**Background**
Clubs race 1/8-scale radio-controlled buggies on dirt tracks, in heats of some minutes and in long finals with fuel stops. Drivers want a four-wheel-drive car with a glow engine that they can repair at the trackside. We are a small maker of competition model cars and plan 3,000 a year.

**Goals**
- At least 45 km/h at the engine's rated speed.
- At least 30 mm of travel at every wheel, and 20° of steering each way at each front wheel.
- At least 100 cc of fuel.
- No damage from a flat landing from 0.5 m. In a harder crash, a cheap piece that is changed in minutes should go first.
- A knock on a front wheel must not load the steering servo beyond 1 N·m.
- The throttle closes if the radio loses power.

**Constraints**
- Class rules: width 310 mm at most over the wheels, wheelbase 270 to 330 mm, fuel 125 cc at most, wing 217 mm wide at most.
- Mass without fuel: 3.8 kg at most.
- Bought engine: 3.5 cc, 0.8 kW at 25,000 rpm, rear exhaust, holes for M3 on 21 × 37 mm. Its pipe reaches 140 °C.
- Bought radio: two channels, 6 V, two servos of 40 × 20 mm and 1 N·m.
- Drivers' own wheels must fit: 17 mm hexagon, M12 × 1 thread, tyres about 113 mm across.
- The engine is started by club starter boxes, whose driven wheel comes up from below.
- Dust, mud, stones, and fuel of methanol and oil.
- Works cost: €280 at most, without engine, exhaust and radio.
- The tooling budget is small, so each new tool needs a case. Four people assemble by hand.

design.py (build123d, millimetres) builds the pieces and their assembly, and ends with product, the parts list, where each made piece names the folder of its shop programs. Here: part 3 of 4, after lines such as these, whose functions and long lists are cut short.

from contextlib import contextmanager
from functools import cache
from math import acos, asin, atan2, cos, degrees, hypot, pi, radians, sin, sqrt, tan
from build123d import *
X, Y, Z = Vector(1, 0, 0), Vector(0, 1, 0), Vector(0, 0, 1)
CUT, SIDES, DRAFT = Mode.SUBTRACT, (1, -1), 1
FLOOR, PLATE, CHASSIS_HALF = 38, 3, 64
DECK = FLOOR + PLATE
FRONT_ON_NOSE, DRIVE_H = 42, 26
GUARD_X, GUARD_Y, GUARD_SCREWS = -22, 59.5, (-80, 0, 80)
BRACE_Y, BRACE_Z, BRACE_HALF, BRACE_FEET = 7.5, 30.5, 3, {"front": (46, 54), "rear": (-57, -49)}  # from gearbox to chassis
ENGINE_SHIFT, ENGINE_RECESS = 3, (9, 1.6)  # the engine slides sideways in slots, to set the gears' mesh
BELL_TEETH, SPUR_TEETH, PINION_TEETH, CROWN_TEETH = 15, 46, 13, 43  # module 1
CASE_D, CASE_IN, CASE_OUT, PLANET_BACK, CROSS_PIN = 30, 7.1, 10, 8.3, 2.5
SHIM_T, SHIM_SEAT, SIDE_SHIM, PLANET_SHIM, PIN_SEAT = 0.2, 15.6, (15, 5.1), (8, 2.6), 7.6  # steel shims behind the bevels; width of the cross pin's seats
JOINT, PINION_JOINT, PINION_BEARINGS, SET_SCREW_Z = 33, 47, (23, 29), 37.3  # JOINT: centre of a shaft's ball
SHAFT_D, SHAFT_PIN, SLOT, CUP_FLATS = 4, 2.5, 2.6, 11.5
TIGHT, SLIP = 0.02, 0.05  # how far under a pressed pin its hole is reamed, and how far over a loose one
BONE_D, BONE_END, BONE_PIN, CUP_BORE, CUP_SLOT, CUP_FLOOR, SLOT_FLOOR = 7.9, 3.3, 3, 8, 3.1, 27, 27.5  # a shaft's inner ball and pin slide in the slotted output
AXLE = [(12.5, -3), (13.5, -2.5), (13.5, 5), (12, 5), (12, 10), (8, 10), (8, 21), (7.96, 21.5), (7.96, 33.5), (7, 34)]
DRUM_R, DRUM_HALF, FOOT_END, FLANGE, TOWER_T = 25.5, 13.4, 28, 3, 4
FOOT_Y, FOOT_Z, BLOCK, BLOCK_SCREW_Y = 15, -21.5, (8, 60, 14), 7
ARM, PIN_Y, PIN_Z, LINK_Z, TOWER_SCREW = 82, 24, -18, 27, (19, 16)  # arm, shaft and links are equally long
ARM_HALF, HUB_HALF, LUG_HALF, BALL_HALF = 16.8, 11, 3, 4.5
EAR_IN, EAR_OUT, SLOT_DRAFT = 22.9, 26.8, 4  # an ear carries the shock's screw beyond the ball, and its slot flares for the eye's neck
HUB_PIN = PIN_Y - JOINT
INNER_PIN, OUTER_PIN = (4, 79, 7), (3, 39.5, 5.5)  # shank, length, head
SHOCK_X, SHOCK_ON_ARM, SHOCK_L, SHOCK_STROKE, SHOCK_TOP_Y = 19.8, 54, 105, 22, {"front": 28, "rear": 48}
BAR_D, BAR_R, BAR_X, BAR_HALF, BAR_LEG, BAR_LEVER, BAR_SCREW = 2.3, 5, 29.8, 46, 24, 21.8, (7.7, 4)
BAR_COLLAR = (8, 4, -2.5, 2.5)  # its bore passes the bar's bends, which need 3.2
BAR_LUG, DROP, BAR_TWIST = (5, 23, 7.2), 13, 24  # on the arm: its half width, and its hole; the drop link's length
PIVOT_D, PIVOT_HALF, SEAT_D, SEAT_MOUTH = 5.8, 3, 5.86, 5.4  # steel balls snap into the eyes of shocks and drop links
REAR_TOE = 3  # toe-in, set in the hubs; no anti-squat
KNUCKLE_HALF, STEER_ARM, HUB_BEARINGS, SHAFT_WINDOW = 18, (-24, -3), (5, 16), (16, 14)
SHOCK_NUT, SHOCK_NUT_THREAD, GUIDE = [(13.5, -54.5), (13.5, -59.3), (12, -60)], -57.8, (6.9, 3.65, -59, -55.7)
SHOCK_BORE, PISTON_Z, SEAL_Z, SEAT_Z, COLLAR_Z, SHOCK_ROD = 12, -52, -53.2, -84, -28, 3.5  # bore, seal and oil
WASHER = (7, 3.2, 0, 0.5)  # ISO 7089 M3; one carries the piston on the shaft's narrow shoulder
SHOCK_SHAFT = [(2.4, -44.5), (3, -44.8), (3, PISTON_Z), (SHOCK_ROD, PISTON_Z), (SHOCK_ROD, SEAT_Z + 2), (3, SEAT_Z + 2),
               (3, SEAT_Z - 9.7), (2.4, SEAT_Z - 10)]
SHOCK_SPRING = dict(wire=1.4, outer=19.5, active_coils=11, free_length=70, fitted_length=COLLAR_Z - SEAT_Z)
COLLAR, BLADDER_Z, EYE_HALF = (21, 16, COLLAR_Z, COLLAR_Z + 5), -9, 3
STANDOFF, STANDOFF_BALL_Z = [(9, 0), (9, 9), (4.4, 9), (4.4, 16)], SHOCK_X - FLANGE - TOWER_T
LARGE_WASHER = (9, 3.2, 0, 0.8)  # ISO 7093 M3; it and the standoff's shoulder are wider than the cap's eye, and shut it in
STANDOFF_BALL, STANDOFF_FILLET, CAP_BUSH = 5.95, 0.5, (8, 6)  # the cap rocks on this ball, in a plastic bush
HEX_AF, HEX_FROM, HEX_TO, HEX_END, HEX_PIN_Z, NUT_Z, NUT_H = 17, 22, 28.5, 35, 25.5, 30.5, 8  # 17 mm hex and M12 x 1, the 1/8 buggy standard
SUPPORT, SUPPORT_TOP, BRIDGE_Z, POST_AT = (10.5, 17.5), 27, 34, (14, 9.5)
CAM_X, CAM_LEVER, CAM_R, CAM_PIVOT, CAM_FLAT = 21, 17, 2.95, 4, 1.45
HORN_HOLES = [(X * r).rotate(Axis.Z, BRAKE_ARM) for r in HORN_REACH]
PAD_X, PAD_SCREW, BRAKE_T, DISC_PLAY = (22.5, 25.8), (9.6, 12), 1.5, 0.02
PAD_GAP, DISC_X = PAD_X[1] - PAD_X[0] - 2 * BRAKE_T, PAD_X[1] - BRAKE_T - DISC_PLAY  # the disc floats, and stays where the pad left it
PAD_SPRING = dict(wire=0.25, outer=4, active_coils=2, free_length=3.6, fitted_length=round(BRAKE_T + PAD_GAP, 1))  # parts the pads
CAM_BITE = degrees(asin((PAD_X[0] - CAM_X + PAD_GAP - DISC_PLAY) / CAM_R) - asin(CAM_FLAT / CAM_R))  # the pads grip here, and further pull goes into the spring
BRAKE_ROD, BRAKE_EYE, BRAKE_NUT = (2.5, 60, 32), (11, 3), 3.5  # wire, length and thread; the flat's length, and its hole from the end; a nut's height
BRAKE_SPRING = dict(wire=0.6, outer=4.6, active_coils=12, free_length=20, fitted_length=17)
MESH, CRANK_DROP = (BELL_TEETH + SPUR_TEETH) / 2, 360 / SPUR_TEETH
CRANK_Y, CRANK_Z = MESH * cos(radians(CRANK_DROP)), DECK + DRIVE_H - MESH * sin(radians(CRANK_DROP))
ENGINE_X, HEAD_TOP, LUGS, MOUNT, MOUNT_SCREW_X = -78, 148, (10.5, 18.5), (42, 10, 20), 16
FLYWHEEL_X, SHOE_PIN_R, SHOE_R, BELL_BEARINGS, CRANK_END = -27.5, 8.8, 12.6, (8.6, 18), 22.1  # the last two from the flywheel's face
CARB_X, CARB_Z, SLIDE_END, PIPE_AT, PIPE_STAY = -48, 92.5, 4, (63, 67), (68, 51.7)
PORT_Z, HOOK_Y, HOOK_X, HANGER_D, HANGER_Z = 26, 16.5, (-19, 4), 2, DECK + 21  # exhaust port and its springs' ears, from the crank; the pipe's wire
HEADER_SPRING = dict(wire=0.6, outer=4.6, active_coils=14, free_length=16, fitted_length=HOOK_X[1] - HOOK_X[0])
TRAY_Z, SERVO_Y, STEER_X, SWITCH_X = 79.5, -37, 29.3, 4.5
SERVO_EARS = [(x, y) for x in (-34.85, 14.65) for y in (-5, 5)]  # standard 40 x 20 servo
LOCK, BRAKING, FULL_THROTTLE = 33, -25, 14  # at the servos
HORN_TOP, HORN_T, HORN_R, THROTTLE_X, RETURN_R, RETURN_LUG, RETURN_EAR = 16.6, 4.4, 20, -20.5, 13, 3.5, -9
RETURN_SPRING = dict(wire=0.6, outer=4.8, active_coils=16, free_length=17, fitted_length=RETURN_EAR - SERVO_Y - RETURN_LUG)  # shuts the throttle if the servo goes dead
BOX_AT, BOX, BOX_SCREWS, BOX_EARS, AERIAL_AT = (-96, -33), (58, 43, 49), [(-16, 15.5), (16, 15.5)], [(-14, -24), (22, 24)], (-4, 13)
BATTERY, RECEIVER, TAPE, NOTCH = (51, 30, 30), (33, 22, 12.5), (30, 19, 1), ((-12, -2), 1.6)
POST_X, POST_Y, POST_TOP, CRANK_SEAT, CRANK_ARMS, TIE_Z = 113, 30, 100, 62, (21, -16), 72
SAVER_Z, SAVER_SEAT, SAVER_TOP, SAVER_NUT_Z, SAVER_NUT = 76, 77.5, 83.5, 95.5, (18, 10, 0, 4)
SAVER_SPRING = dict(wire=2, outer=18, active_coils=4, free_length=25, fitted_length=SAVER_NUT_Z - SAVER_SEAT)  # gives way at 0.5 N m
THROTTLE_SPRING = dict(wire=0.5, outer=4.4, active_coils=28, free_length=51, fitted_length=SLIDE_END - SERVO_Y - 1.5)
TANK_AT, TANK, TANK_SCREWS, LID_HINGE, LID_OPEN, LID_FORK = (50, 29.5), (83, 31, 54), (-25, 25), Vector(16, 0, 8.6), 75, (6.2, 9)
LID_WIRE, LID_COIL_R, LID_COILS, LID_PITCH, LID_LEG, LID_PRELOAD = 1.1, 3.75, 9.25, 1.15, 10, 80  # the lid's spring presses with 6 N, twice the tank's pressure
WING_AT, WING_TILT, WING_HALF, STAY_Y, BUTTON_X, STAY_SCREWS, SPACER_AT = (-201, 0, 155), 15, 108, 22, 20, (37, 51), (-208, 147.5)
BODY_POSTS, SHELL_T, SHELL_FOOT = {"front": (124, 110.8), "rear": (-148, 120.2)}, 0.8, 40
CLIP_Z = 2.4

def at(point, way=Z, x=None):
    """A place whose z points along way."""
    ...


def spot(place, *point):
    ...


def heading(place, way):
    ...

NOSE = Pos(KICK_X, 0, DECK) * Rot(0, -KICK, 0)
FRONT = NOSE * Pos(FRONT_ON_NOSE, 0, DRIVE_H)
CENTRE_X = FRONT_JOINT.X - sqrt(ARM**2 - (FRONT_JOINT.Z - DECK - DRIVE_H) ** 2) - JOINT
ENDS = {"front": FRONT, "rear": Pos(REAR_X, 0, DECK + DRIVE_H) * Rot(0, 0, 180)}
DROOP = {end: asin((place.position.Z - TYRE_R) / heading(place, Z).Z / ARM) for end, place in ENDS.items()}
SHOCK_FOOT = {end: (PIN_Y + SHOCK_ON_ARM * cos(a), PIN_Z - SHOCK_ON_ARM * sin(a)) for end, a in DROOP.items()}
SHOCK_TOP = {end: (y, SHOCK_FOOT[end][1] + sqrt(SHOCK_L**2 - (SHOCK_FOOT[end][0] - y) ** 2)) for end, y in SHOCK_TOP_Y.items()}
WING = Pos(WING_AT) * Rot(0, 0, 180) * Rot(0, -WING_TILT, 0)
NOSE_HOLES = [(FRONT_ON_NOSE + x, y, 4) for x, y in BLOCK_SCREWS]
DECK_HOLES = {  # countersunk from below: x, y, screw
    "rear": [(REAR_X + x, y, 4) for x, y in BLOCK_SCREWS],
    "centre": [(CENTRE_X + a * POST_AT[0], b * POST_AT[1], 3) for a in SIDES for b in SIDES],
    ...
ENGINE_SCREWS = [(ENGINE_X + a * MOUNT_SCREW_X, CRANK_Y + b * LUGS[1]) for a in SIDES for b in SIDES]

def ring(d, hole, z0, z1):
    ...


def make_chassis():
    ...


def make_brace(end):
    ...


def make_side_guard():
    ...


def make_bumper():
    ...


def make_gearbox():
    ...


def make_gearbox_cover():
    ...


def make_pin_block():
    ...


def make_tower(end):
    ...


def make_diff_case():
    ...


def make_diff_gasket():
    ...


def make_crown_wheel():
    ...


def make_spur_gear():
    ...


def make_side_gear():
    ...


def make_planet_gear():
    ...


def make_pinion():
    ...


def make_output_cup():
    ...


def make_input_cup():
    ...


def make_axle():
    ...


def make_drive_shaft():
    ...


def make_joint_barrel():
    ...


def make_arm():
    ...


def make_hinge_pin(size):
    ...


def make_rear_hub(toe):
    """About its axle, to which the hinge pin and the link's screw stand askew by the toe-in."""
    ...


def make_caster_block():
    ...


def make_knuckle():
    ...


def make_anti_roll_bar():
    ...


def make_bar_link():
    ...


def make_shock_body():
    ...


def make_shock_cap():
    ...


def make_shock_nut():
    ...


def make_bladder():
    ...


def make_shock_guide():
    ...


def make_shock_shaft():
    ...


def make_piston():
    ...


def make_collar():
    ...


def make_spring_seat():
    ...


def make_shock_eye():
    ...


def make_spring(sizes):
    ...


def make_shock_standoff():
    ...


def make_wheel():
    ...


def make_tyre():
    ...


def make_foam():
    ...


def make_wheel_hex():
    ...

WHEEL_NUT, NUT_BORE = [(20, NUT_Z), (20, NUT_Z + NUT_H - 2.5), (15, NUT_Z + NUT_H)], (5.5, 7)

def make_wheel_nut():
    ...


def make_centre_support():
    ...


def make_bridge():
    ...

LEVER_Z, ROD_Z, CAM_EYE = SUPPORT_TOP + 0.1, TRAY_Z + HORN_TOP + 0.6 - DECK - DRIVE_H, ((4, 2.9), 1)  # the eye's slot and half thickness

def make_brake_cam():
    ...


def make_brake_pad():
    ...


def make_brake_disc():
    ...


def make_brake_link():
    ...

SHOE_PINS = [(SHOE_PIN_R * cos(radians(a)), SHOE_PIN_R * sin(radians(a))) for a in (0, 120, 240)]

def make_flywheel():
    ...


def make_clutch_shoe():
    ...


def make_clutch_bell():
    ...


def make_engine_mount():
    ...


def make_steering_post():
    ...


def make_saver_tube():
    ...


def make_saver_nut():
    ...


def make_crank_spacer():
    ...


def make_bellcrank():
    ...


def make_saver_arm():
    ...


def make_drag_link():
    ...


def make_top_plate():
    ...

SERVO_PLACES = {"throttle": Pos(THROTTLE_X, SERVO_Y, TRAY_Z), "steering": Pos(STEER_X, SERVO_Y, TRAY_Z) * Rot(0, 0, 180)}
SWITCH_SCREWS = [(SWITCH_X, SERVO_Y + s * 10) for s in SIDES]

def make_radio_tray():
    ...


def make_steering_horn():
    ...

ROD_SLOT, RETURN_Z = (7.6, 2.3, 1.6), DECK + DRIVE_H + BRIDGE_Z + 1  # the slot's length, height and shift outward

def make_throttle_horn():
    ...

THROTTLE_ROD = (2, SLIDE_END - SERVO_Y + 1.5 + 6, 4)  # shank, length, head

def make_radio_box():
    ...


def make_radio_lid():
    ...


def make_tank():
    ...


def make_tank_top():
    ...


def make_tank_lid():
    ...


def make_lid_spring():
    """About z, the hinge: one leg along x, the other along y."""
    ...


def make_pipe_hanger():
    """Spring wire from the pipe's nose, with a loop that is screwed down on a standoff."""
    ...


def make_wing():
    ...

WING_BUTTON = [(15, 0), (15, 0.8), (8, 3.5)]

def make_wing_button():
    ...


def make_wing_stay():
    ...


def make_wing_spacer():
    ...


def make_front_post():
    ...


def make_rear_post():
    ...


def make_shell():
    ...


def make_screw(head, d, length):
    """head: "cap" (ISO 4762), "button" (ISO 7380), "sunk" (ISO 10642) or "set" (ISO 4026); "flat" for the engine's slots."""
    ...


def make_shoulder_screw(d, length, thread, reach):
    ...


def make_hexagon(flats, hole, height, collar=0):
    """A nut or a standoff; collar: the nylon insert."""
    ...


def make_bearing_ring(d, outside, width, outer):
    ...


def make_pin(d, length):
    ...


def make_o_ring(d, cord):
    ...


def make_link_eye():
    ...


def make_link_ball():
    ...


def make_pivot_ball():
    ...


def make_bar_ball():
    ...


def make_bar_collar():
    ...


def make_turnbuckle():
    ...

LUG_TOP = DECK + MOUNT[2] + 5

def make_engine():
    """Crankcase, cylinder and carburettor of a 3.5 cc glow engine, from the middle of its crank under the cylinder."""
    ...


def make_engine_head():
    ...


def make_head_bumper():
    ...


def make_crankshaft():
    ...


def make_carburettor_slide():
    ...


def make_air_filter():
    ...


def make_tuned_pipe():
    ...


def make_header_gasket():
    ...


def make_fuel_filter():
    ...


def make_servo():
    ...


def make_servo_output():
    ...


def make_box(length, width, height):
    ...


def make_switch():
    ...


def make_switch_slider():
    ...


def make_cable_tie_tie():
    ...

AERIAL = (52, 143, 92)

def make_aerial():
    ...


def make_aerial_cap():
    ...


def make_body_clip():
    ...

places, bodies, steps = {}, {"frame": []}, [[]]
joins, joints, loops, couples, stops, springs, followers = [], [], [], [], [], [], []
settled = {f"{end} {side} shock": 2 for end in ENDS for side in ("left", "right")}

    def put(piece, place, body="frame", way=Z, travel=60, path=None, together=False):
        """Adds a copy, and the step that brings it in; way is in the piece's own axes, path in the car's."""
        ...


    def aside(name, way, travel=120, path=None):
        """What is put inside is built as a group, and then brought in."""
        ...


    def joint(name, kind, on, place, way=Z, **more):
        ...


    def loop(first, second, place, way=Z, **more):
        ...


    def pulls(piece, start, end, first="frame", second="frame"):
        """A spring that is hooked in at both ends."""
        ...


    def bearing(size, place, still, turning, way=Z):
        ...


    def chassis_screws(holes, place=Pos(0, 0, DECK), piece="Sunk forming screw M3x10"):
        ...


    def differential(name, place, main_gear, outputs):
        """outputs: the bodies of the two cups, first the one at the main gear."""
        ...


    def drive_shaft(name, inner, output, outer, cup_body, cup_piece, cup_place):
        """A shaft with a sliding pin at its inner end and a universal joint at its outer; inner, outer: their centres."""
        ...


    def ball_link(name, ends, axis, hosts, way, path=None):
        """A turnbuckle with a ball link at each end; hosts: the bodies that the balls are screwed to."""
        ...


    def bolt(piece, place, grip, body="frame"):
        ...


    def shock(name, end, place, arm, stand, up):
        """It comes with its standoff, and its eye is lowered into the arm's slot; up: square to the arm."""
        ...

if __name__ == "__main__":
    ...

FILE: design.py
    def gearbox(end):
        place, s = ENDS[end], 1 if end == "front" else -1
        along = place * at((0, 0, 0), -X, -Y)
        pinion_body = end + " pinion"
        with aside(end + " gearbox", heading(place, X), 150):
            put("Gearbox", place * Rot(0, 0, 180))
            for z, way in zip(PINION_BEARINGS, (-Z, Z)):
                bearing("688", along * Pos(0, 0, z), "frame", pinion_body, way)
            pinion = put("Pinion", along, pinion_body, -Z)
            with aside(end + " centre shaft", heading(along, Z)):
                drive_shaft(end + " centre shaft", centre * at(X * s * JOINT, X * s, Y), f"centre output {2 if s > 0 else 1}",
                            along * Pos(0, 0, PINION_JOINT), pinion_body, "Input cup", along)
            put("Set screw M3x4", along * at((0, 7.3, SET_SCREW_Z), Y), pinion_body)
            with aside(end + " differential", heading(place, X)):
                differential(end + " diff", place * Rot(90, 0, 0), "Crown wheel", [f"{end} output {k}" for k in (1, 2)])
            put("Gearbox cover", place, way=X)
            put(end.title() + " tower", place * at((FLANGE, 0, 0), X, Y))
            for s in SIDES:
                bolt("Button screw M3x16", place * at((FLANGE + TOWER_T, s * TOWER_SCREW[0], TOWER_SCREW[1]), X), 2 * FLANGE + TOWER_T)
                put("Pin block", place * Pos(s * (FOOT_END + BLOCK[0] / 2), 0, -DRIVE_H), way=X * s)
            if end == "front":
                put("Bumper", place * at((FOOT_END + BLOCK[0], 0, FOOT_Z + 6), X, Y))
            for s in SIDES:
                put("Forming screw M3x50", place * at((FOOT_END + BLOCK[0] + 3 * (end == "front"), s * FOOT_Y, FOOT_Z), X))
                put("Forming screw M3x16", place * at((-FOOT_END - BLOCK[0], s * FOOT_Y, FOOT_Z), -X))
        joint(pinion_body, "hinge", "frame", along)
        couples.append({"follows": end + " diff", "drive": pinion_body, "ratio": -PINION_TEETH / CROWN_TEETH, "between": [f"Crown wheel-{len(places['Crown wheel'])}", pinion]})

    def corner_of(end, s):
        """A corner's name, its side of the gearbox (y outward), and its arm."""
        side = ENDS[end] * Rot(0, 0, 90 - 90 * s)
        return f"{end} {'left' if (s > 0) == (end == 'front') else 'right'}", side, side * Pos(0, PIN_Y, PIN_Z) * Rot(-degrees(DROOP[end]), 0, 0)

    def corner(end, s):
        name, side, swing = corner_of(end, s)
        arm, hub, wheel, link, shaft = (f"{name} {part}" for part in ("arm", "hub", "wheel", "link", "shaft"))
        carrier = name + " knuckle" if end == "front" else hub
        droop, out = DROOP[end], heading(ENDS[end], X)
        centre = side * Pos(0, JOINT + ARM * cos(droop), -ARM * sin(droop))
        seat = centre * (Rot(0, 0, s * REAR_TOE) if end == "rear" else Location())
        axle = seat * at((0, 0, 0), Y, X)
        put("Arm", swing, arm, path=[heading(side, Y * 120)])
        ahead = X * (s if end == "front" else -s)
        put("Inner hinge pin", swing * at(ahead * (FOOT_END + BLOCK[0]), ahead), travel=90)
        put("Lock nut M4", swing * at(ahead * -(FOOT_END + BLOCK[0]), -ahead), travel=12)
        with aside(hub, heading(side, Y)):
            put("Knuckle" if end == "front" else "Rear hub" if s > 0 else "Left rear hub", seat * (Rot(0, 180, 0) if end == "front" and s < 0 else Location()), carrier)
            bearing("6801", axle * Pos(0, 0, HUB_BEARINGS[0]), carrier, wheel, -Z)
            bearing("688", axle * Pos(0, 0, HUB_BEARINGS[1]), carrier, wheel)
            with aside(shaft, heading(axle, -Z)):
                drive_shaft(shaft, side * at(Y * JOINT, Y, X), f"{end} output {2 if s > 0 else 1}", axle, wheel, "Axle", axle)
            put("Wheel hex", axle, wheel)
            put("Hex pin", axle * at((0, 0, HEX_PIN_Z), X), wheel)
            put("Set screw M4x6", axle * Pos(0, 0, HEX_PIN_Z + SHAFT_PIN / 2 + 6), wheel)
            if end == "front":
                put("Caster block", centre, hub, path=[heading(centre, move) for move in (Y * -10, Z * 4, Vector(0, -cos(droop), sin(droop)) * 100)])
                for k in SIDES:
                    put("Shoulder screw 4x6", centre * at((0, 0, k * KNUCKLE_HALF), Z * k), carrier)
        put("Outer hinge pin", swing * at((-s * ARM_HALF, ARM, 0), X * -s), arm)
        put("Lock nut M3", swing * at((s * ARM_HALF, ARM, 0), X * s), arm, travel=20)
        x = -s * (LUG_HALF + BALL_HALF)
        inner, outer = side * at((x, PIN_Y, LINK_Z), X * s), centre * at((x, HUB_PIN, LINK_Z), X * s)
        ball_link(link, [inner.position, outer.position], [out, out], ["frame", hub], -out)
        bolt("Button screw M3x25", inner * Pos(0, 0, BALL_HALF + 2 * FLANGE + TOWER_T), 2 * (BALL_HALF + FLANGE) + TOWER_T)
        bolt("Button screw M3x20", outer * Pos(0, 0, BALL_HALF + 2 * LUG_HALF), 2 * (BALL_HALF + LUG_HALF), hub)
        joint(arm, "hinge", "frame", swing, X)
        joint(hub, "hinge", arm, swing * Pos(0, ARM, 0), X)
        joint(link, "hinge", "frame", inner)
        loop(link, hub, outer)
        if end == "front":
            joint(carrier, "hinge", hub, centre)
        joint(wheel, "hinge", carrier, axle * Pos(0, 0, HUB_BEARINGS[1]))
        return wheel, axle

    def mount_shock(end, s):
        name, side, swing = corner_of(end, s)
        arm, out = name + " arm", heading(ENDS[end], X)
        top, foot = (spot(side, s * SHOCK_X, *p[end]) for p in (SHOCK_TOP, SHOCK_FOOT))
        stand = at(top, out) * Pos(0, 0, FLANGE + TOWER_T - SHOCK_X)
        shock(name + " shock", end, at(top, top - foot, out), arm, stand, heading(swing, Z))
        put("Button screw M3x25", stand * at((0, 0, -TOWER_T), -Z), travel=30)
        put("Large washer M3", stand * Pos(0, 0, STANDOFF[-1][1]), travel=20)
        put("Lock nut M3", stand * Pos(0, 0, STANDOFF[-1][1] + LARGE_WASHER[-1]), travel=20)
        put("Forming screw M3x20", swing * at((s * EAR_OUT, SHOCK_ON_ARM, 0), X * s), arm, travel=25)

    def anti_roll_bar(end):
        """The bar turns in its groove, and twists when one leg is lifted more than the other."""
        place, (half, y, z) = ENDS[end], BAR_LUG
        feet = [swing * at((s * (half + PIVOT_HALF), y, z), X * s) for s in SIDES for _, _, swing in [corner_of(end, s)]]
        foot = (place.inverse() * feet[0]).position - X * BAR_X
        span, drop = hypot(foot.X, foot.Z), sqrt(DROP**2 - (foot.Y - BAR_HALF) ** 2)
        lift = atan2(foot.Z, -foot.X) + acos((BAR_LEVER**2 + span**2 - drop**2) / (2 * BAR_LEVER * span))
        axis, legs = place * Pos(BAR_X, 0, 0) * Rot(0, degrees(lift), 0), [end + " bar", end + " bar leg"]
        with aside(legs[0], X, path=[heading(place, move) for move in (X * 3, Z * 4, X * 40)]):
            bar = put("Anti-roll bar", axis, legs[0])
            collar = axis * at(X * (BAR_COLLAR[1] - BAR_D) / 2, Y, X)  # its screw presses the bar against the far side of the bore
            steps[-1][-1] = {"put": [put("Bar collar", collar, legs[0])], "along": bar}
            put("Set screw M3x4", axis * at(X * (BAR_D / 2 + 4), X), legs[0])
            tips = [axis * at((-BAR_LEVER, s * BAR_HALF, 0), X, Y * -s) for s in SIDES]
            for s, leg, foot, tip in zip(SIDES, legs, feet, tips):
                name, arm = (corner_of(end, s)[0] + part for part in (" drop link", " arm"))
                up = (tip.position - foot.position).normalized()
                with aside(name, heading(tip, -Z), 15):
                    link = put("Bar link", at(foot.position, up, heading(place, Y).cross(up)), name)
                    joins.append([put("Pivot ball", foot, arm), link, "snap"])
                    joins.append([put("Bar ball", tip, leg), link, "snap"])
                put("Set screw M3x3", tip * at((BAR_D / 2 + 3, 0, 6), X), leg, travel=10)
                joint(name, "ball", arm, foot, heading(foot.inverse(), up))
                loop(name, leg, tip, type="ball")
        springs.append({"copy": bar, "from": [legs[0], tips[0].position], "to": [legs[1], tips[1].position]})
        joint(legs[0], "hinge", "frame", axis, Y)
        joint(legs[1], "hinge", legs[0], axis, Y, flexes=bar, range=[-BAR_TWIST, BAR_TWIST], after={name: SHOCK_STROKE / 2 for name in settled if end in name})
        for s, foot in zip(SIDES, feet):
            put("Forming screw M3x16", foot * Pos(0, 0, PIVOT_HALF), corner_of(end, s)[0] + " arm", travel=20)
            seat = place * at((BAR_X + BAR_D / 2 + 0.1, s * BAR_SCREW[0], BAR_SCREW[1]), X)
            put("Large washer M3", seat)
            put("Forming screw M3x8", seat * Pos(0, 0, LARGE_WASHER[-1]))

    def fit_horn(name):
        put(name.title() + " horn", SERVO_PLACES[name], name)
        put("Button screw M3x6", SERVO_PLACES[name] * Pos(0, 0, HORN_TOP), name)

    # Wheel nuts, pressed pins and screws in metal threads go in with locking compound, and the shafts' joints with grease
    put("Chassis", Pos(0, 0, DECK))
    centre = Pos(CENTRE_X, 0, DECK + DRIVE_H)
    gearbox("front")
    chassis_screws(NOSE_HOLES, NOSE)

    # Centre differential between its supports, with a disc brake at each side
    with aside("centre", -X, 200):
        differential("centre diff", centre * at((0, 0, 0), -X, Y), "Spur gear", ["centre output 1", "centre output 2"])
        for s, end in zip(SIDES, ENDS):
            side = centre * Rot(0, 0, 90 - 90 * s)
            put("Centre support", side, way=X)
            cam = put("Brake cam", centre * Pos(s * CAM_X, 0, 0), end + " cam")
            pad = put("Brake pad", side * at((PAD_X[0], 0, 0), X, Y), end + " pad")
            put("Brake disc", side * at((DISC_X, 0, 0), X, Y), end + " disc")
            for k in SIDES:
                seat = side * at((PAD_X[0] + BRAKE_T, k * PAD_SCREW[0], PAD_SCREW[1]), X)
                springs.append({"copy": put("Pad spring", seat), "from": [end + " pad", seat.position], "to": ["frame", spot(seat, 0, 0, PAD_SPRING["fitted_length"])]})
            put("Brake pad", side * at((PAD_X[1], 0, 0), X, Y))
            for k in SIDES:
                put("Forming screw M3x16", side * at((PAD_X[1] + BRAKE_T, k * PAD_SCREW[0], PAD_SCREW[1]), X))  # sets this brake's gap
            joint(end + " cam", "hinge", "frame", side * Pos(CAM_X, 0, SUPPORT_TOP - 2), Z * s, range=[-20, CAM_BITE])
            joint(end + " pad", "slide", "frame", side * Pos(PAD_X[0], *PAD_SCREW), X, range=[0, PAD_GAP])
            joint(end + " disc", "slide", f"centre output {2 if s > 0 else 1}", side * Pos(DISC_X, 0, 0), X, range=[DISC_PLAY - PAD_GAP, DISC_PLAY])
            followers.append({"joint": end + " pad", "between": [pad, cam], "toward": -1})
    chassis_screws(DECK_HOLES["centre"])
    gearbox("rear")
    chassis_screws(DECK_HOLES["rear"])

    axles = dict(corner(end, s) for end in ENDS for s in SIDES)

    # Steering
    with aside("bellcranks", Z):
        for s, name in zip(SIDES, ("left crank", "right crank")):
            post = Pos(POST_X, s * POST_Y, 0)
            with aside(name, Z):
                put("Saver tube", post, name)
                put("Bellcrank", post, name)
                if s < 0:
                    put("Saver arm", post, name)
                    coil = put("Saver spring", post * Pos(0, 0, SAVER_SEAT), name)
                    springs.append({"copy": coil, "from": [name, spot(post, 0, 0, SAVER_SEAT)], "to": [name, spot(post, 0, 0, SAVER_NUT_Z)]})
                else:
                    put("Crank spacer", post, name)
                put("Saver nut", post * Pos(0, 0, SAVER_NUT_Z), name)
                put("Steering post", post, way=-Z)
            joint(name, "hinge", "frame", post * Pos(0, 0, TIE_Z))
        drag = Pos(POST_X + CRANK_ARMS[1], 0, TIE_Z + 3)
        put("Drag link", drag, "drag link")
        for s, name in zip(SIDES, ("left crank", "right crank")):
            put("Shoulder screw 4x6", drag * Pos(0, s * POST_Y, -3), name)
    chassis_screws(DECK_HOLES["steering"])
    joint("drag link", "hinge", "right crank", drag * Pos(0, -POST_Y, 0))
    loop("drag link", "left crank", drag * Pos(0, POST_Y, 0))
    for s, side in zip(SIDES, ("left", "right")):
        tie, hosts = side + " tie rod", [side + " crank", f"front {side} knuckle"]
        hub = FRONT * Pos(0, s * (JOINT + ARM * cos(DROOP["front"])), -ARM * sin(DROOP["front"]))
        ends = [Pos(POST_X + CRANK_ARMS[0], s * POST_Y, TIE_Z + BALL_HALF), hub * Pos(STEER_ARM[0], s * STEER_ARM[1], 2.6 + BALL_HALF)]
        ball_link(tie, [p.position for p in ends], [heading(p, Z) for p in ends], hosts, Z, [Z, Y * s * 150])
        put("Forming screw M3x16", ends[0] * Pos(0, 0, BALL_HALF), hosts[0], path=[Z * 16.5, Y * s * 60])
        bolt("Button screw M3x20", ends[1] * Pos(0, 0, BALL_HALF), 2 * BALL_HALF + 5.2, hosts[1])
        joint(tie, "ball", hosts[0], ends[0], ends[1].position - ends[0].position)
        loop(tie, hosts[1], ends[1], type="ball")

    # Chassis braces, anti-roll bars and shocks
    for s, (end, place) in zip(SIDES, ENDS.items()):
        put(end.title() + " brace", Pos(0, s * BRACE_Y, 0), path=[X * -s + Z, Z * 80])
        put("Forming screw M3x20", place * at((FLANGE + TOWER_T, BRACE_Y, BRACE_Z), X), travel=25)
    chassis_screws(DECK_HOLES["braces"])
    for end in ENDS:
        anti_roll_bar(end)
        for s in SIDES:
            mount_shock(end, s)

    # Engine with its clutch
    engine = Pos(ENGINE_X, CRANK_Y, CRANK_Z)
    crank = at((FLYWHEEL_X, CRANK_Y, CRANK_Z), X, Y) * Rot(0, 0, -CRANK_DROP)
    slide = at((CARB_X, SLIDE_END, CARB_Z), Y)
    joint("crank", "hinge", "frame", crank * Pos(0, 0, -15), after=settled)
    with aside("engine", Y):
        put("Engine", engine)
        put("Engine head", engine, together=True)
        for k in range(3):
            put("Head bumper", Pos(ENGINE_X, CRANK_Y, HEAD_TOP) * Rot(0, 0, 120 * k - 4), together=True)
        put("Crankshaft", crank, "crank", together=True)
        put("Carburettor slide", slide, "slide", together=True)
        flywheel = put("Flywheel", crank, "crank")
        nut = put("Clutch nut", crank, "crank")
        for k, (x, y) in enumerate(SHOE_PINS, 1):
            joins.append([put("Shoe pin", crank * Pos(x, y, 1), "crank"), flywheel, "press"])
            shoe = put("Clutch shoe", crank * Rot(0, 0, 120 * (k - 1)), f"shoe {k}")
            joint(f"shoe {k}", "hinge", "crank", crank * Pos(x, y, 3), range=[0, 3], holds_by="load")
            stops += [{"joint": f"shoe {k}", "at": 0, "between": [shoe, "Clutch bell-1"]}, {"joint": f"shoe {k}", "at": 3, "between": [shoe, nut]}]
        put("Garter spring", crank * Pos(0, 0, 7.2), "crank")
        with aside("bell", X):
            put("Clutch bell", crank, "bell")
            for z, way in zip(BELL_BEARINGS, (-Z, Z)):
                bearing("MR105", crank * Pos(0, 0, z), "bell", "crank", way)
        put("Washer M3", crank * Pos(0, 0, CRANK_END), "crank")
        put("Button screw M3x6", crank * Pos(0, 0, CRANK_END + 0.5), "crank")
        for b in SIDES:
            put("Engine mount", Pos(ENGINE_X, CRANK_Y + b * LUGS[1], DECK), way=-Z)
            for a in SIDES:
                put("Button screw M3x12", Pos(ENGINE_X + a * LUGS[0], CRANK_Y + b * LUGS[1], LUG_TOP), travel=14)
    for x, y in ENGINE_SCREWS:
        put("Engine screw", at((x, y, FLOOR + ENGINE_RECESS[1]), -Z), travel=30)
    joint("bell", "hinge", "frame", crank * Pos(0, 0, BELL_BEARINGS[1]))
    joint("slide", "slide", "frame", slide * Pos(0, 0, 20), -Z, range=[0, 7.5])
    couples += [{"follows": "bell", "drive": "crank", "friction": True, "ratio": 1, "between": ["Clutch bell-1", "Clutch shoe-1"]},
                {"follows": "centre diff", "drive": "bell", "ratio": BELL_TEETH / SPUR_TEETH, "between": ["Spur gear-1", "Clutch bell-1"]}]
    put("Standoff M3x20", Pos(*PIPE_STAY, DECK))
    chassis_screws(DECK_HOLES["pipe"], piece="Sunk screw M3x10")
    put("Header gasket", engine * at((-14.5, 0, PORT_Z), -X), path=[X * -8, Z * 4, X * -25, Z * 80])
    put("Tuned pipe", Location(), path=[X * -7.5, Y * 80])
    for s in SIDES:
        pulls("Header spring", *(spot(engine, x, s * HOOK_Y, PORT_Z) for x in HOOK_X))
    put("Pipe hanger", Location(), path=[X * 8, Z * 80])
    put("Set screw M3x3", Pos(64, PIPE_AT[0], HANGER_Z + HANGER_D / 2 + 3))
    put("Washer M3", Pos(*PIPE_STAY, HANGER_Z + HANGER_D / 2))
    put("Button screw M3x8", Pos(*PIPE_STAY, HANGER_Z + HANGER_D / 2 + 0.5))

    # Radio tray and linkages
    with aside("radio tray", Z):
        put("Radio tray", Location())
        for name, place in SERVO_PLACES.items():
            put("Servo", place)
            put("Servo output", place, name, together=True)
            for ear in SERVO_EARS:
                put("Forming screw M3x10", place * Pos(*ear, 2.5))
        switch = Pos(SWITCH_X, SERVO_Y, TRAY_Z)
        put("Switch", switch)
        put("Switch slider", switch, "switch", together=True)
        for x, y in SWITCH_SCREWS:
            put("Forming screw M3x8", Pos(x, y, TRAY_Z + 1))
    chassis_screws(DECK_HOLES["tray"])
    joint("steering", "hinge", "frame", SERVO_PLACES["steering"] * Pos(0, 0, 11), range=[-LOCK, LOCK], after=settled)  # the transmitter sets both servos' end points
    joint("throttle", "hinge", "frame", SERVO_PLACES["throttle"] * Pos(0, 0, 11), range=[BRAKING, FULL_THROTTLE])
    fit_horn("throttle")
    joint("switch", "slide", "frame", switch, Y, range=[0, 4])
    coil = put("Throttle spring", at((CARB_X, SERVO_Y + 1.5, CARB_Z), Y), "slide", path=[Z * 60])
    put("Throttle rod", at((CARB_X, SERVO_Y - 1.5, CARB_Z), -Y), "slide")
    springs.append({"copy": coil, "from": ["throttle", (CARB_X, SERVO_Y + 1.5, CARB_Z)], "to": ["slide", slide.position]})
    followers.append({"joint": "slide", "between": ["Throttle rod-1", "Throttle horn-1"], "toward": -1})
    for s, end, hole in zip(SIDES, ENDS, reversed(HORN_HOLES)):  # the nut before a cam's eye sets where its brake bites, the one behind how hard
        name, pivot, eye = end + " brake link", spot(SERVO_PLACES["throttle"], hole + Z * (HORN_TOP + 0.6)), spot(centre, s * (CAM_X - CAM_LEVER), 0, ROD_Z)
        along, seat = at(eye, eye - pivot, Z), CAM_EYE[1] + 0.1
        with aside(name, Z, path=[Z * 0.1, heading(along, Z * -26), Z * 60]):
            put("Brake link", at(pivot, Z, eye - pivot), name)
            nut = put("Lock nut M2.5", along * at(Z * -seat, -Z, X), name, -Z)
        put("Horn link screw", Pos(pivot - Z * 0.6), "throttle")
        coil = put("Brake spring", along * Pos(0, 0, seat), name, travel=26)
        put("Lock nut M2.5", along * Pos(0, 0, seat + BRAKE_SPRING["fitted_length"]), name, travel=8)
        springs.append({"copy": coil, "from": [end + " cam", spot(along, 0, 0, seat)], "to": [name, spot(along, 0, 0, seat + BRAKE_SPRING["fitted_length"])]})
        joint(name, "hinge", "throttle", Pos(pivot))
        loop(name, end + " cam", centre * Pos(s * CAM_X, 0, ROD_Z), type="slot", along=heading(along, Z))  # the eye keeps the rod a lever's length from the cam
        followers.insert(0, {"joint": end + " cam", "between": [bodies[end + " cam"][0], nut], "toward": 1})
    put("Bridge", centre * Pos(0, 0, BRIDGE_Z))
    for x, y, _ in DECK_HOLES["centre"]:
        put("Forming screw M3x10", Pos(x, y, DECK + DRIVE_H + BRIDGE_Z + 2))
    pulls("Return spring", *(Vector(THROTTLE_X - RETURN_R, y, RETURN_Z) for y in (SERVO_Y + RETURN_LUG, RETURN_EAR)), "throttle")
    joins.append([put("Air filter", Location(), path=[Z * 4.5, X * 40, Z * 60]), "Engine-1", "press"])
    joins.append([put("Cable tie", Pos(CARB_X, CRANK_Y, CARB_Z + 9.4) * Rot(90, 0, 0)), "Air filter-1", "clamp"])
    steps[-1][-1] = {"put": ["Cable tie-1"], "in_place": "tied"}
    horn, saver = Pos(STEER_X, SERVO_Y + HORN_R, TRAY_Z + HORN_TOP - 2.6 - BALL_HALF), Pos(POST_X, HORN_R - POST_Y, SAVER_TOP + BALL_HALF)
    ball_link("servo link", [horn.position, saver.position], [Z, Z], ["steering", "right crank"], Z)
    put("Forming screw M3x16", saver * Pos(0, 0, BALL_HALF), "right crank")
    fit_horn("steering")
    put("Button screw M3x16", horn * Pos(0, 0, BALL_HALF + 2.6), "steering")
    put("Lock nut M3", horn * at(Z * -BALL_HALF, -Z), "steering", path=[Z * -8, X * 20, Y * 10, Z * 60])
    joint("servo link", "ball", "steering", horn, saver.position - horn.position)
    loop("servo link", "right crank", saver, type="ball")
    with aside("top plate", Z):
        put("Top plate", Pos(POST_X, 0, POST_TOP))
        put("Front post", Location())
        put("Forming screw M3x8", at((BODY_POSTS["front"][0], 0, POST_TOP), -Z))
    for s in SIDES:
        put("Button screw M3x8", Pos(POST_X, s * POST_Y, POST_TOP + 2))

    box = Pos(*BOX_AT, DECK)
    put("Radio box", box)
    chassis_screws(DECK_HOLES["box"])
    below, z = "Radio box-1", 2
    for piece, x, size in (("Battery", 0, BATTERY), ("Receiver", -9, RECEIVER)):  # the receiver's plugs lie ahead of it
        tape = put("Foam tape", box * Pos(x, -3.6, z))
        unit = put(piece, box * Pos(x, -3.6, z + TAPE[2]))
        joins += [[tape, below, "glue"], [unit, tape, "glue"]]
        below, z = unit, z + TAPE[2] + size[2]
    put("Radio lid", box * Pos(0, 0, BOX[2]))
    for ear in BOX_EARS:
        put("Forming screw M3x8", box * Pos(*ear, BOX[2] + 2))

    # Fuel tank
    tank, neck = Pos(*TANK_AT, DECK), Pos(*TANK_AT, DECK + TANK[2])
    hinge = neck * at(LID_HINGE, -Y, X)
    with aside("tank", Z):
        put("Tank", tank)
        joins.append([put("Tank top", neck), "Tank-1", "weld"])
        with aside("lid", Z):
            put("Tank lid", neck, "lid")
            put("Lid seal", neck * Pos(0, 0, 6.4), "lid", -Z)
        with aside("lid spring", Z):
            coil = put("Lid spring", hinge)
            put("Lid sleeve", hinge)
        joins.append([put("Lid pin", hinge), "Tank top-1", "press"])
    chassis_screws(DECK_HOLES["tank"])
    fuel_filter = at((-24, 45, 86), -X)
    put("Fuel filter", fuel_filter, path=[Z * 80])
    joint("lid", "hinge", "frame", hinge, -Z, range=[0, LID_OPEN])
    half = LID_COILS * LID_PITCH / 2
    springs.append({"copy": coil, "from": ["frame", spot(hinge, LID_LEG, -LID_COIL_R, half)], "to": ["lid", spot(hinge, -LID_COIL_R, LID_LEG, -half)]})
    stops += [{"joint": "lid", "at": angle, "between": ["Tank lid-1", "Tank top-1"]} for angle in (0, LID_OPEN)]
    for s in SIDES:
        put("Side guard", Pos(GUARD_X, s * GUARD_Y, DECK) * Rot(0, 0, 90 - 90 * s), way=Y)
    chassis_screws(DECK_HOLES["guards"])

    # Wing, shell, aerial and wheels
    put("Rear post", Location())
    for up in (0, 9):
        put("Forming screw M3x10", ENDS["rear"] * at((FLANGE + TOWER_T, 0, STAY_SCREWS[0] + up), X))
    for s in SIDES:
        put("Wing stay", Pos(0, s * STAY_Y, 0), way=-X)
        for z in STAY_SCREWS:
            put("Forming screw M3x12", ENDS["rear"] * at((FLANGE, -s * STAY_Y, z), -X), travel=20)

    put("Wing spacer", at((SPACER_AT[0], 2.9 - STAY_Y, SPACER_AT[1]), Y, X), way=X)
    put("Wing", WING)
    for s in SIDES:
        put("Button screw M3x12", at((SPACER_AT[0], s * (STAY_Y + 2.9), SPACER_AT[1]), Y * s), travel=15)
        put("Wing button", WING * Pos(BUTTON_X, s * STAY_Y, 1))
        put("Forming screw M3x12", WING * Pos(BUTTON_X, s * STAY_Y, 1 + WING_BUTTON[-1][1]))
    put("Shell", Location(), travel=120)
    for end, (x, z) in BODY_POSTS.items():
        joins.append([put("Body clip", Pos(x, 0, z + CLIP_Z), way=Y), end.title() + " post-1", "clamp"])
    aerial = box * Pos(*AERIAL_AT, BOX[2] + 8)
    joins.append([put("Aerial tube", aerial), "Radio lid-1", "press"])
    tip = aerial * Pos(-AERIAL[1], 0, AERIAL[0]) * Rot(0, -AERIAL[2], 0) * Pos(AERIAL[1], 0, 0)
    joins.append([put("Aerial cap", tip), "Aerial tube-1", "press"])
    rolling = []
    for wheel, axle in axles.items():
        with aside(wheel, heading(axle, Z)):
            rim = put("Wheel", axle, wheel)
            with aside(wheel + " tyre", heading(axle, -Z)):
                tyre = put("Tyre", axle, wheel)
                put("Foam insert", axle, wheel)
        put("Wheel nut", axle, wheel)
        joins.append([tyre, rim, "glue"])
        rolling.append([wheel, tyre])

    def copies(piece, shape):
        return [place * shape for place in places[piece]]

    assembly = Compound(children=[
        *copies("Chassis", make_chassis()),  # Chassis
        *copies("Front brace", make_brace("front")),  # Front brace
        *copies("Rear brace", make_brace("rear")),  # Rear brace
        *copies("Side guard", make_side_guard()),  # Side guard
        *copies("Bumper", make_bumper()),  # Bumper
        *copies("Gearbox", make_gearbox()),  # Gearbox
        *copies("Gearbox cover", make_gearbox_cover()),  # Gearbox cover
        *copies("Pin block", make_pin_block()),  # Pin block
        *copies("Front tower", make_tower("front")),  # Front tower
        *copies("Rear tower", make_tower("rear")),  # Rear tower
        *copies("Diff case", make_diff_case()),  # Diff case
        *copies("Diff gasket", make_diff_gasket()),  # Diff gasket
        *copies("Crown wheel", make_crown_wheel()),  # Crown wheel
        *copies("Spur gear", make_spur_gear()),  # Spur gear
        *copies("Side gear", make_side_gear()),  # Side gear
        *copies("Planet gear", make_planet_gear()),  # Planet gear
        *copies("Pinion", make_pinion()),  # Pinion
        *copies("Output cup", make_output_cup()),  # Output cup
        *copies("Input cup", make_input_cup()),  # Input cup
        *copies("Axle", make_axle()),  # Axle
        *copies("Drive shaft", make_drive_shaft()),  # Drive shaft
        *copies("Arm", make_arm()),  # Arm
        *copies("Inner hinge pin", make_hinge_pin(INNER_PIN)),  # Inner hinge pin
        *copies("Outer hinge pin", make_hinge_pin(OUTER_PIN)),  # Outer hinge pin
        *copies("Rear hub", make_rear_hub(REAR_TOE)),  # Rear hub
        *copies("Left rear hub", make_rear_hub(-REAR_TOE)),  # Left rear hub
        *copies("Caster block", make_caster_block()),  # Caster block
        *copies("Knuckle", make_knuckle()),  # Knuckle
        *copies("Anti-roll bar", make_anti_roll_bar()),  # Anti-roll bar
        *copies("Bar link", make_bar_link()),  # Bar link
        *copies("Shock body", make_shock_body()),  # Shock body
        *copies("Shock cap", make_shock_cap()),  # Shock cap
        *copies("Shock nut", make_shock_nut()),  # Shock nut
        *copies("Bladder", make_bladder()),  # Bladder
        *copies("Shock guide", make_shock_guide()),  # Shock guide
        *copies("Shock shaft", make_shock_shaft()),  # Shock shaft
        *copies("Piston", make_piston()),  # Piston
        *copies("Front collar", make_collar()),  # Front collar
        *copies("Rear collar", make_collar()),  # Rear collar
        *copies("Front spring", make_spring(SHOCK_SPRING)),  # Front spring
        *copies("Rear spring", make_spring(SHOCK_SPRING)),  # Rear spring
        *copies("Spring seat", make_spring_seat()),  # Spring seat
        *copies("Shock eye", make_shock_eye()),  # Shock eye
        *copies("Shock standoff", make_shock_standoff()),  # Shock standoff
        *copies("Wheel", make_wheel()),  # Wheel
        *copies("Tyre", make_tyre()),  # Tyre
        *copies("Foam insert", make_foam()),  # Foam insert
        *copies("Wheel hex", make_wheel_hex()),  # Wheel hex
        *copies("Wheel nut", make_wheel_nut()),  # Wheel nut
        *copies("Centre support", make_centre_support()),  # Centre support
        *copies("Bridge", make_bridge()),  # Bridge
        *copies("Brake cam", make_brake_cam()),  # Brake cam
        *copies("Brake pad", make_brake_pad()),  # Brake pad
        *copies("Brake disc", make_brake_disc()),  # Brake disc
        *copies("Brake link", make_brake_link()),  # Brake link
        *copies("Pad spring", make_spring(PAD_SPRING)),  # Pad spring
        *copies("Brake spring", make_spring(BRAKE_SPRING)),  # Brake spring
        *copies("Joint barrel", make_joint_barrel()),  # Joint barrel
        *copies("Flywheel", make_flywheel()),  # Flywheel
        *copies("Clutch shoe", make_clutch_shoe()),  # Clutch shoe
        *copies("Clutch bell", make_clutch_bell()),  # Clutch bell
        *copies("Engine mount", make_engine_mount()),  # Engine mount
        *copies("Header spring", make_spring(HEADER_SPRING)),  # Header spring
        *copies("Pipe hanger", make_pipe_hanger()),  # Pipe hanger
        *copies("Steering post", make_steering_post()),  # Steering post
        *copies("Saver tube", make_saver_tube()),  # Saver tube
        *copies("Saver nut", make_saver_nut()),  # Saver nut
        *copies("Crank spacer", make_crank_spacer()),  # Crank spacer
        *copies("Saver spring", make_spring(SAVER_SPRING)),  # Saver spring
        *copies("Bellcrank", make_bellcrank()),  # Bellcrank
        *copies("Saver arm", make_saver_arm()),  # Saver arm
        *copies("Drag link", make_drag_link()),  # Drag link
        *copies("Top plate", make_top_plate()),  # Top plate
        *copies("Radio tray", make_radio_tray()),  # Radio tray
        *copies("Steering horn", make_steering_horn()),  # Steering horn
        *copies("Throttle horn", make_throttle_horn()),  # Throttle horn
        *copies("Throttle rod", make_hinge_pin(THROTTLE_ROD)),  # Throttle rod
        *copies("Throttle spring", make_spring(THROTTLE_SPRING)),  # Throttle spring
        *copies("Return spring", make_spring(RETURN_SPRING)),  # Return spring
        *copies("Radio box", make_radio_box()),  # Radio box
        *copies("Radio lid", make_radio_lid()),  # Radio lid
        *copies("Tank", make_tank()),  # Tank
        *copies("Tank top", make_tank_top()),  # Tank top
        *copies("Tank lid", make_tank_lid()),  # Tank lid
        *copies("Lid spring", make_lid_spring()),  # Lid spring
        *copies("Wing", make_wing()),  # Wing
        *copies("Wing button", make_wing_button()),  # Wing button
        *copies("Wing stay", make_wing_stay()),  # Wing stay
        *copies("Wing spacer", make_wing_spacer()),  # Wing spacer
        *copies("Front post", make_front_post()),  # Front post
        *copies("Rear post", make_rear_post()),  # Rear post
        *copies("Shell", make_shell()),  # Shell
        *copies("Bearing 688 outer", make_bearing_ring(8, 16, 5, True)),  # Bearing 688 outer
        *copies("Bearing 688 inner", make_bearing_ring(8, 16, 5, False)),  # Bearing 688 inner
        *copies("Bearing 6801 outer", make_bearing_ring(12, 21, 5, True)),  # Bearing 6801 outer
        *copies("Bearing 6801 inner", make_bearing_ring(12, 21, 5, False)),  # Bearing 6801 inner
        *copies("Output seal", make_o_ring(4.8, 1.6)),  # Output seal
        *copies("Shock seal", make_o_ring(3.5, 2)),  # Shock seal
        *copies("Drive pin", make_pin(2, 10)),  # Drive pin
        *copies("Cross pin", make_pin(CROSS_PIN, 24)),  # Cross pin
        *copies("Side shim", ring(*SIDE_SHIM, 0, SHIM_T)),  # Side shim
        *copies("Planet shim", ring(*PLANET_SHIM, 0, SHIM_T)),  # Planet shim
        *copies("Hex pin", make_pin(SHAFT_PIN, 16)),  # Hex pin
        *copies("Link eye", make_link_eye()),  # Link eye
        *copies("Link ball", make_link_ball()),  # Link ball
        *copies("Turnbuckle", make_turnbuckle()),  # Turnbuckle
        *copies("Pivot ball", make_pivot_ball()),  # Pivot ball
        *copies("Bar ball", make_bar_ball()),  # Bar ball
        *copies("Bar collar", make_bar_collar()),  # Bar collar
        *copies("Cap bush", ring(CAP_BUSH[0] + TIGHT, CAP_BUSH[1], -EYE_HALF, EYE_HALF)),  # Cap bush
        *copies("Shoulder screw 4x6", make_shoulder_screw(4, 6, 3, 7)),  # Shoulder screw 4x6
        *copies("Lock nut M3", make_hexagon(5.5, 3, 2.4, 1.6)),  # Lock nut M3
        *copies("Lock nut M4", make_hexagon(7, 4, 2.9, 2.1)),  # Lock nut M4
        *copies("Lock nut M2.5", make_hexagon(5, 2.5, 2, BRAKE_NUT - 2)),  # Lock nut M2.5
        *copies("Set screw M3x3", make_screw("set", 3, 3)),  # Set screw M3x3
        *copies("Set screw M4x6", make_screw("set", 4, 6)),  # Set screw M4x6
        *copies("Engine screw", make_screw("flat", 4, 10)),  # Engine screw
        *copies("Set screw M3x4", make_screw("set", 3, 4)),  # Set screw M3x4
        *copies("Sunk screw M4x10", make_screw("sunk", 4, 10)),  # Sunk screw M4x10
        *copies("Sunk screw M3x10", make_screw("sunk", 3, 10)),  # Sunk screw M3x10
        *copies("Sunk forming screw M3x10", make_screw("sunk", 3, 10)),  # Sunk forming screw M3x10
        *copies("Button screw M3x6", make_screw("button", 3, 6)),  # Button screw M3x6
        *copies("Button screw M3x8", make_screw("button", 3, 8)),  # Button screw M3x8
        *copies("Button screw M3x12", make_screw("button", 3, 12)),  # Button screw M3x12
        *copies("Button screw M3x16", make_screw("button", 3, 16)),  # Button screw M3x16
        *copies("Button screw M3x20", make_screw("button", 3, 20)),  # Button screw M3x20
        *copies("Button screw M3x25", make_screw("button", 3, 25)),  # Button screw M3x25
        *copies("Forming screw M3x8", make_screw("button", 3, 8)),  # Forming screw M3x8
        *copies("Forming screw M3x10", make_screw("button", 3, 10)),  # Forming screw M3x10
        *copies("Forming screw M3x12", make_screw("button", 3, 12)),  # Forming screw M3x12
        *copies("Forming screw M3x16", make_screw("button", 3, 16)),  # Forming screw M3x16
        *copies("Forming screw M3x20", make_screw("button", 3, 20)),  # Forming screw M3x20
        *copies("Forming screw M3x50", make_screw("button", 3, 50)),  # Forming screw M3x50
        *copies("Engine", make_engine()),  # Engine
        *copies("Engine head", make_engine_head()),  # Engine head
        *copies("Head bumper", make_head_bumper()),  # Head bumper
        *copies("Crankshaft", make_crankshaft()),  # Crankshaft
        *copies("Carburettor slide", make_carburettor_slide()),  # Carburettor slide
        *copies("Air filter", make_air_filter()),  # Air filter
        *copies("Tuned pipe", make_tuned_pipe()),  # Tuned pipe
        *copies("Header gasket", make_header_gasket()),  # Header gasket
        *copies("Fuel filter", make_fuel_filter()),  # Fuel filter
        *copies("Clutch nut", make_hexagon(10, 6.35, 6.5)),  # Clutch nut
        *copies("Garter spring", make_o_ring(20.4, 1.6)),  # Garter spring
        *copies("Bearing MR105 outer", make_bearing_ring(5, 10, 4, True)),  # Bearing MR105 outer
        *copies("Bearing MR105 inner", make_bearing_ring(5, 10, 4, False)),  # Bearing MR105 inner
        *copies("Servo", make_servo()),  # Servo
        *copies("Servo output", make_servo_output()),  # Servo output
        *copies("Battery", make_box(*BATTERY)),  # Battery
        *copies("Receiver", make_box(*RECEIVER)),  # Receiver
        *copies("Foam tape", make_box(*TAPE)),  # Foam tape
        *copies("Switch", make_switch()),  # Switch
        *copies("Switch slider", make_switch_slider()),  # Switch slider
        *copies("Aerial tube", make_aerial()),  # Aerial tube
        *copies("Aerial cap", make_aerial_cap()),  # Aerial cap
        *copies("Body clip", make_body_clip()),  # Body clip
        *copies("Cable tie", make_cable_tie_tie()),  # Cable tie
        *copies("Lid seal", make_o_ring(15.5, 1.6)),  # Lid seal
        *copies("Lid pin", make_pin(2, 25)),  # Lid pin
        *copies("Lid sleeve", ring(5.5, 2.1, -6, 6)),  # Lid sleeve
        *copies("Bone pin", make_pin(BONE_PIN + TIGHT, 13)),  # Bone pin
        *copies("Joint pin", make_pin(SHAFT_PIN, 13)),  # Joint pin
        *copies("Shoe pin", make_pin(SHAFT_PIN, 10)),  # Shoe pin
        *copies("Horn link screw", make_shoulder_screw(2.5, 1.2, 2, 4)),  # Horn link screw
        *copies("Washer M3", ring(*WASHER)),  # Washer M3
        *copies("Large washer M3", ring(*LARGE_WASHER)),  # Large washer M3
        *copies("Standoff M3x20", make_hexagon(5.5, 3, 20)),  # Standoff M3x20
    ])

    FILLED, NYLON, ACETAL, AL6061, AL7075 = "PA6-GF30", "PA6", "acetal (POM)", "aluminium 6061-T6", "aluminium 7075-T6"
    GEAR_STEEL, TOUGH_STEEL, PIN_STEEL = "case-hardening steel 16MnCr5", "alloy steel 42CrMo4", "bolt steel 23MnB4"
    BLACK, WHITE, DARK_STEEL = "black plastic", "white plastic", "blackened steel"
    GREY, SMOKE, PURPLE, VIOLET, YELLOW = (colour + " anodised aluminium" for colour in ("#6f7884", "#2a2a2e", "#8a5a86", "#6a2a8a", "#c9c13a"))
    ENGINE, SERVO = "glow engine 3.5 cc, 0.8 kW, rear exhaust, slide carburettor, head with silicone bumpers", "racing servo 40 x 20, 6 V, 1 N m, 25-tooth spline"

    def male(d, pitch, *spans):
        return [{"male": True, "d": d, "pitch": pitch, "from": start, "to": end} for start, end in spans]

    def female(d, pitch, *spans):
        return [{**thread, "male": False} for thread in male(d, pitch, *spans)]

    def made(material, finish, threads=None, **more):
        return {"material": material, "finish": finish, **({"threads": threads} if threads else {}), **more}

    def bought(name, material=None, finish=None, threads=None, **more):
        return {"bought": name, **(made(material, finish, threads, **more) if material else more)}

    def forming(head, length):
        return bought(f"{head} head socket screw M3x{length}, thread-forming in nylon", "steel", DARK_STEEL, male(3, -0.5, (Z * (-1.9 if head == "sunk" else 0), Z * -length)))

    pieces = {
        "Chassis": made(AL7075, SMOKE),
        "Front brace": made(FILLED, BLACK),
        "Rear brace": made(FILLED, BLACK),
        "Side guard": made(NYLON, BLACK),

        "Bumper": made(NYLON, BLACK),

        "Gearbox": made(FILLED, BLACK),
        "Gearbox cover": made(FILLED, BLACK),
        "Pin block": made(AL6061, GREY, female(4, 0.7, *[((0, s * BLOCK_SCREW_Y, 0), (0, s * BLOCK_SCREW_Y, BLOCK[2])) for s in SIDES])),
        "Front tower": made(AL7075, GREY),
        "Rear tower": made(AL7075, GREY),
        "Diff case": made(FILLED, BLACK),
        "Diff gasket": made("rubber NBR", "black rubber"),
        "Crown wheel": made(GEAR_STEEL, DARK_STEEL),
        "Spur gear": made(GEAR_STEEL, DARK_STEEL),
        "Side gear": made(GEAR_STEEL, DARK_STEEL),
        "Planet gear": made(GEAR_STEEL, DARK_STEEL),
        "Pinion": made(GEAR_STEEL, DARK_STEEL),
        "Output cup": made(TOUGH_STEEL, DARK_STEEL),
        "Input cup": made(TOUGH_STEEL, DARK_STEEL),
        "Axle": made(TOUGH_STEEL, DARK_STEEL, female(4, 0.7, (Z * AXLE[-1][1], Z * HEX_PIN_Z))),
        "Drive shaft": made(TOUGH_STEEL, DARK_STEEL),
        "Arm": made(FILLED, BLACK),
        "Inner hinge pin": made(PIN_STEEL, "zinc steel"),
        "Outer hinge pin": made(PIN_STEEL, "zinc steel"),
        "Rear hub": made(FILLED, BLACK),
        "Left rear hub": made(FILLED, BLACK),
        "Caster block": made(FILLED, BLACK),
        "Knuckle": made(FILLED, BLACK),
        "Anti-roll bar": made("spring steel", "zinc steel"),
        "Bar link": made(NYLON, BLACK),
        "Shock body": made(AL6061, SMOKE, male(16, 1, (Z * -11, Z * -33.5)) + male(10, 0.75, (Z * -57.7, Z * -54.2))),
        "Shock cap": made(AL6061, SMOKE, female(16, 1, (Z * -17, Z * -11))),
        "Shock nut": made(AL6061, SMOKE, female(10, 0.75, (Z * SHOCK_NUT[0][1], Z * SHOCK_NUT_THREAD))),
        "Bladder": made("rubber NBR", "black rubber"),
        "Shock guide": made(ACETAL, WHITE),
        "Shock shaft": made("stainless steel 420", "stainless steel", male(3, 0.5, (Z * SHOCK_SHAFT[0][1], Z * PISTON_Z), (Z * (SEAT_Z - 10), Z * (SEAT_Z + 2)))),
        "Piston": made(ACETAL, WHITE),
        "Front collar": made(AL6061, SMOKE, female(16, 1, (Z * COLLAR_Z, Z * (COLLAR_Z + 5))), folder="collar"),
        "Rear collar": made(AL6061, YELLOW, female(16, 1, (Z * COLLAR_Z, Z * (COLLAR_Z + 5))), folder="collar"),
        "Front spring": made("spring steel", "white paint", folder="shock_spring"),
        "Rear spring": made("spring steel", "#2a8fc4 paint", folder="shock_spring"),
        "Spring seat": made(NYLON, BLACK),
        "Shock eye": made(NYLON, BLACK, female(3, 0.5, (Z * (SEAT_Z - 2), Z * (SEAT_Z - 11)))),
        "Shock standoff": made("stainless steel 303", "stainless steel"),
        "Wheel": made(NYLON, WHITE),
        "Tyre": made("rubber NR", "black rubber"),
        "Foam insert": made("foam", "grey plastic"),
        "Wheel hex": made(AL6061, PURPLE, male(12, 1, (Z * HEX_END, Z * HEX_TO))),
        "Wheel nut": made(AL6061, PURPLE, female(12, 1, (Z * NUT_Z, Z * (NUT_Z + NUT_BORE[0])))),
        "Centre support": made(FILLED, BLACK),
        "Bridge": made(AL7075, GREY),
        "Brake cam": made(GEAR_STEEL, DARK_STEEL),
        "Brake pad": made("steel DC01", DARK_STEEL),
        "Brake disc": made("phenolic laminate", "#6b4a2a plastic"),
        "Brake link": made("stainless steel 304", "stainless steel", male(2.5, 0.45, (X * (BRAKE_ROD[1] - BRAKE_EYE[1]), X * (BRAKE_ROD[1] - BRAKE_EYE[1] - BRAKE_ROD[2])))),
        "Pad spring": made("stainless steel 304", "stainless steel"),
        "Brake spring": made("spring steel", DARK_STEEL),
        "Joint barrel": made(TOUGH_STEEL, DARK_STEEL),
        "Flywheel": made(AL6061, "aluminium"),
        "Clutch shoe": made("bakelite", BLACK),
        "Clutch bell": made(GEAR_STEEL, DARK_STEEL),
        "Engine mount": made(AL6061, GREY),
        "Header spring": made("spring steel", DARK_STEEL),
        "Pipe hanger": made("stainless steel 304", "stainless steel"),
        "Steering post": made("stainless steel 303", "stainless steel"),
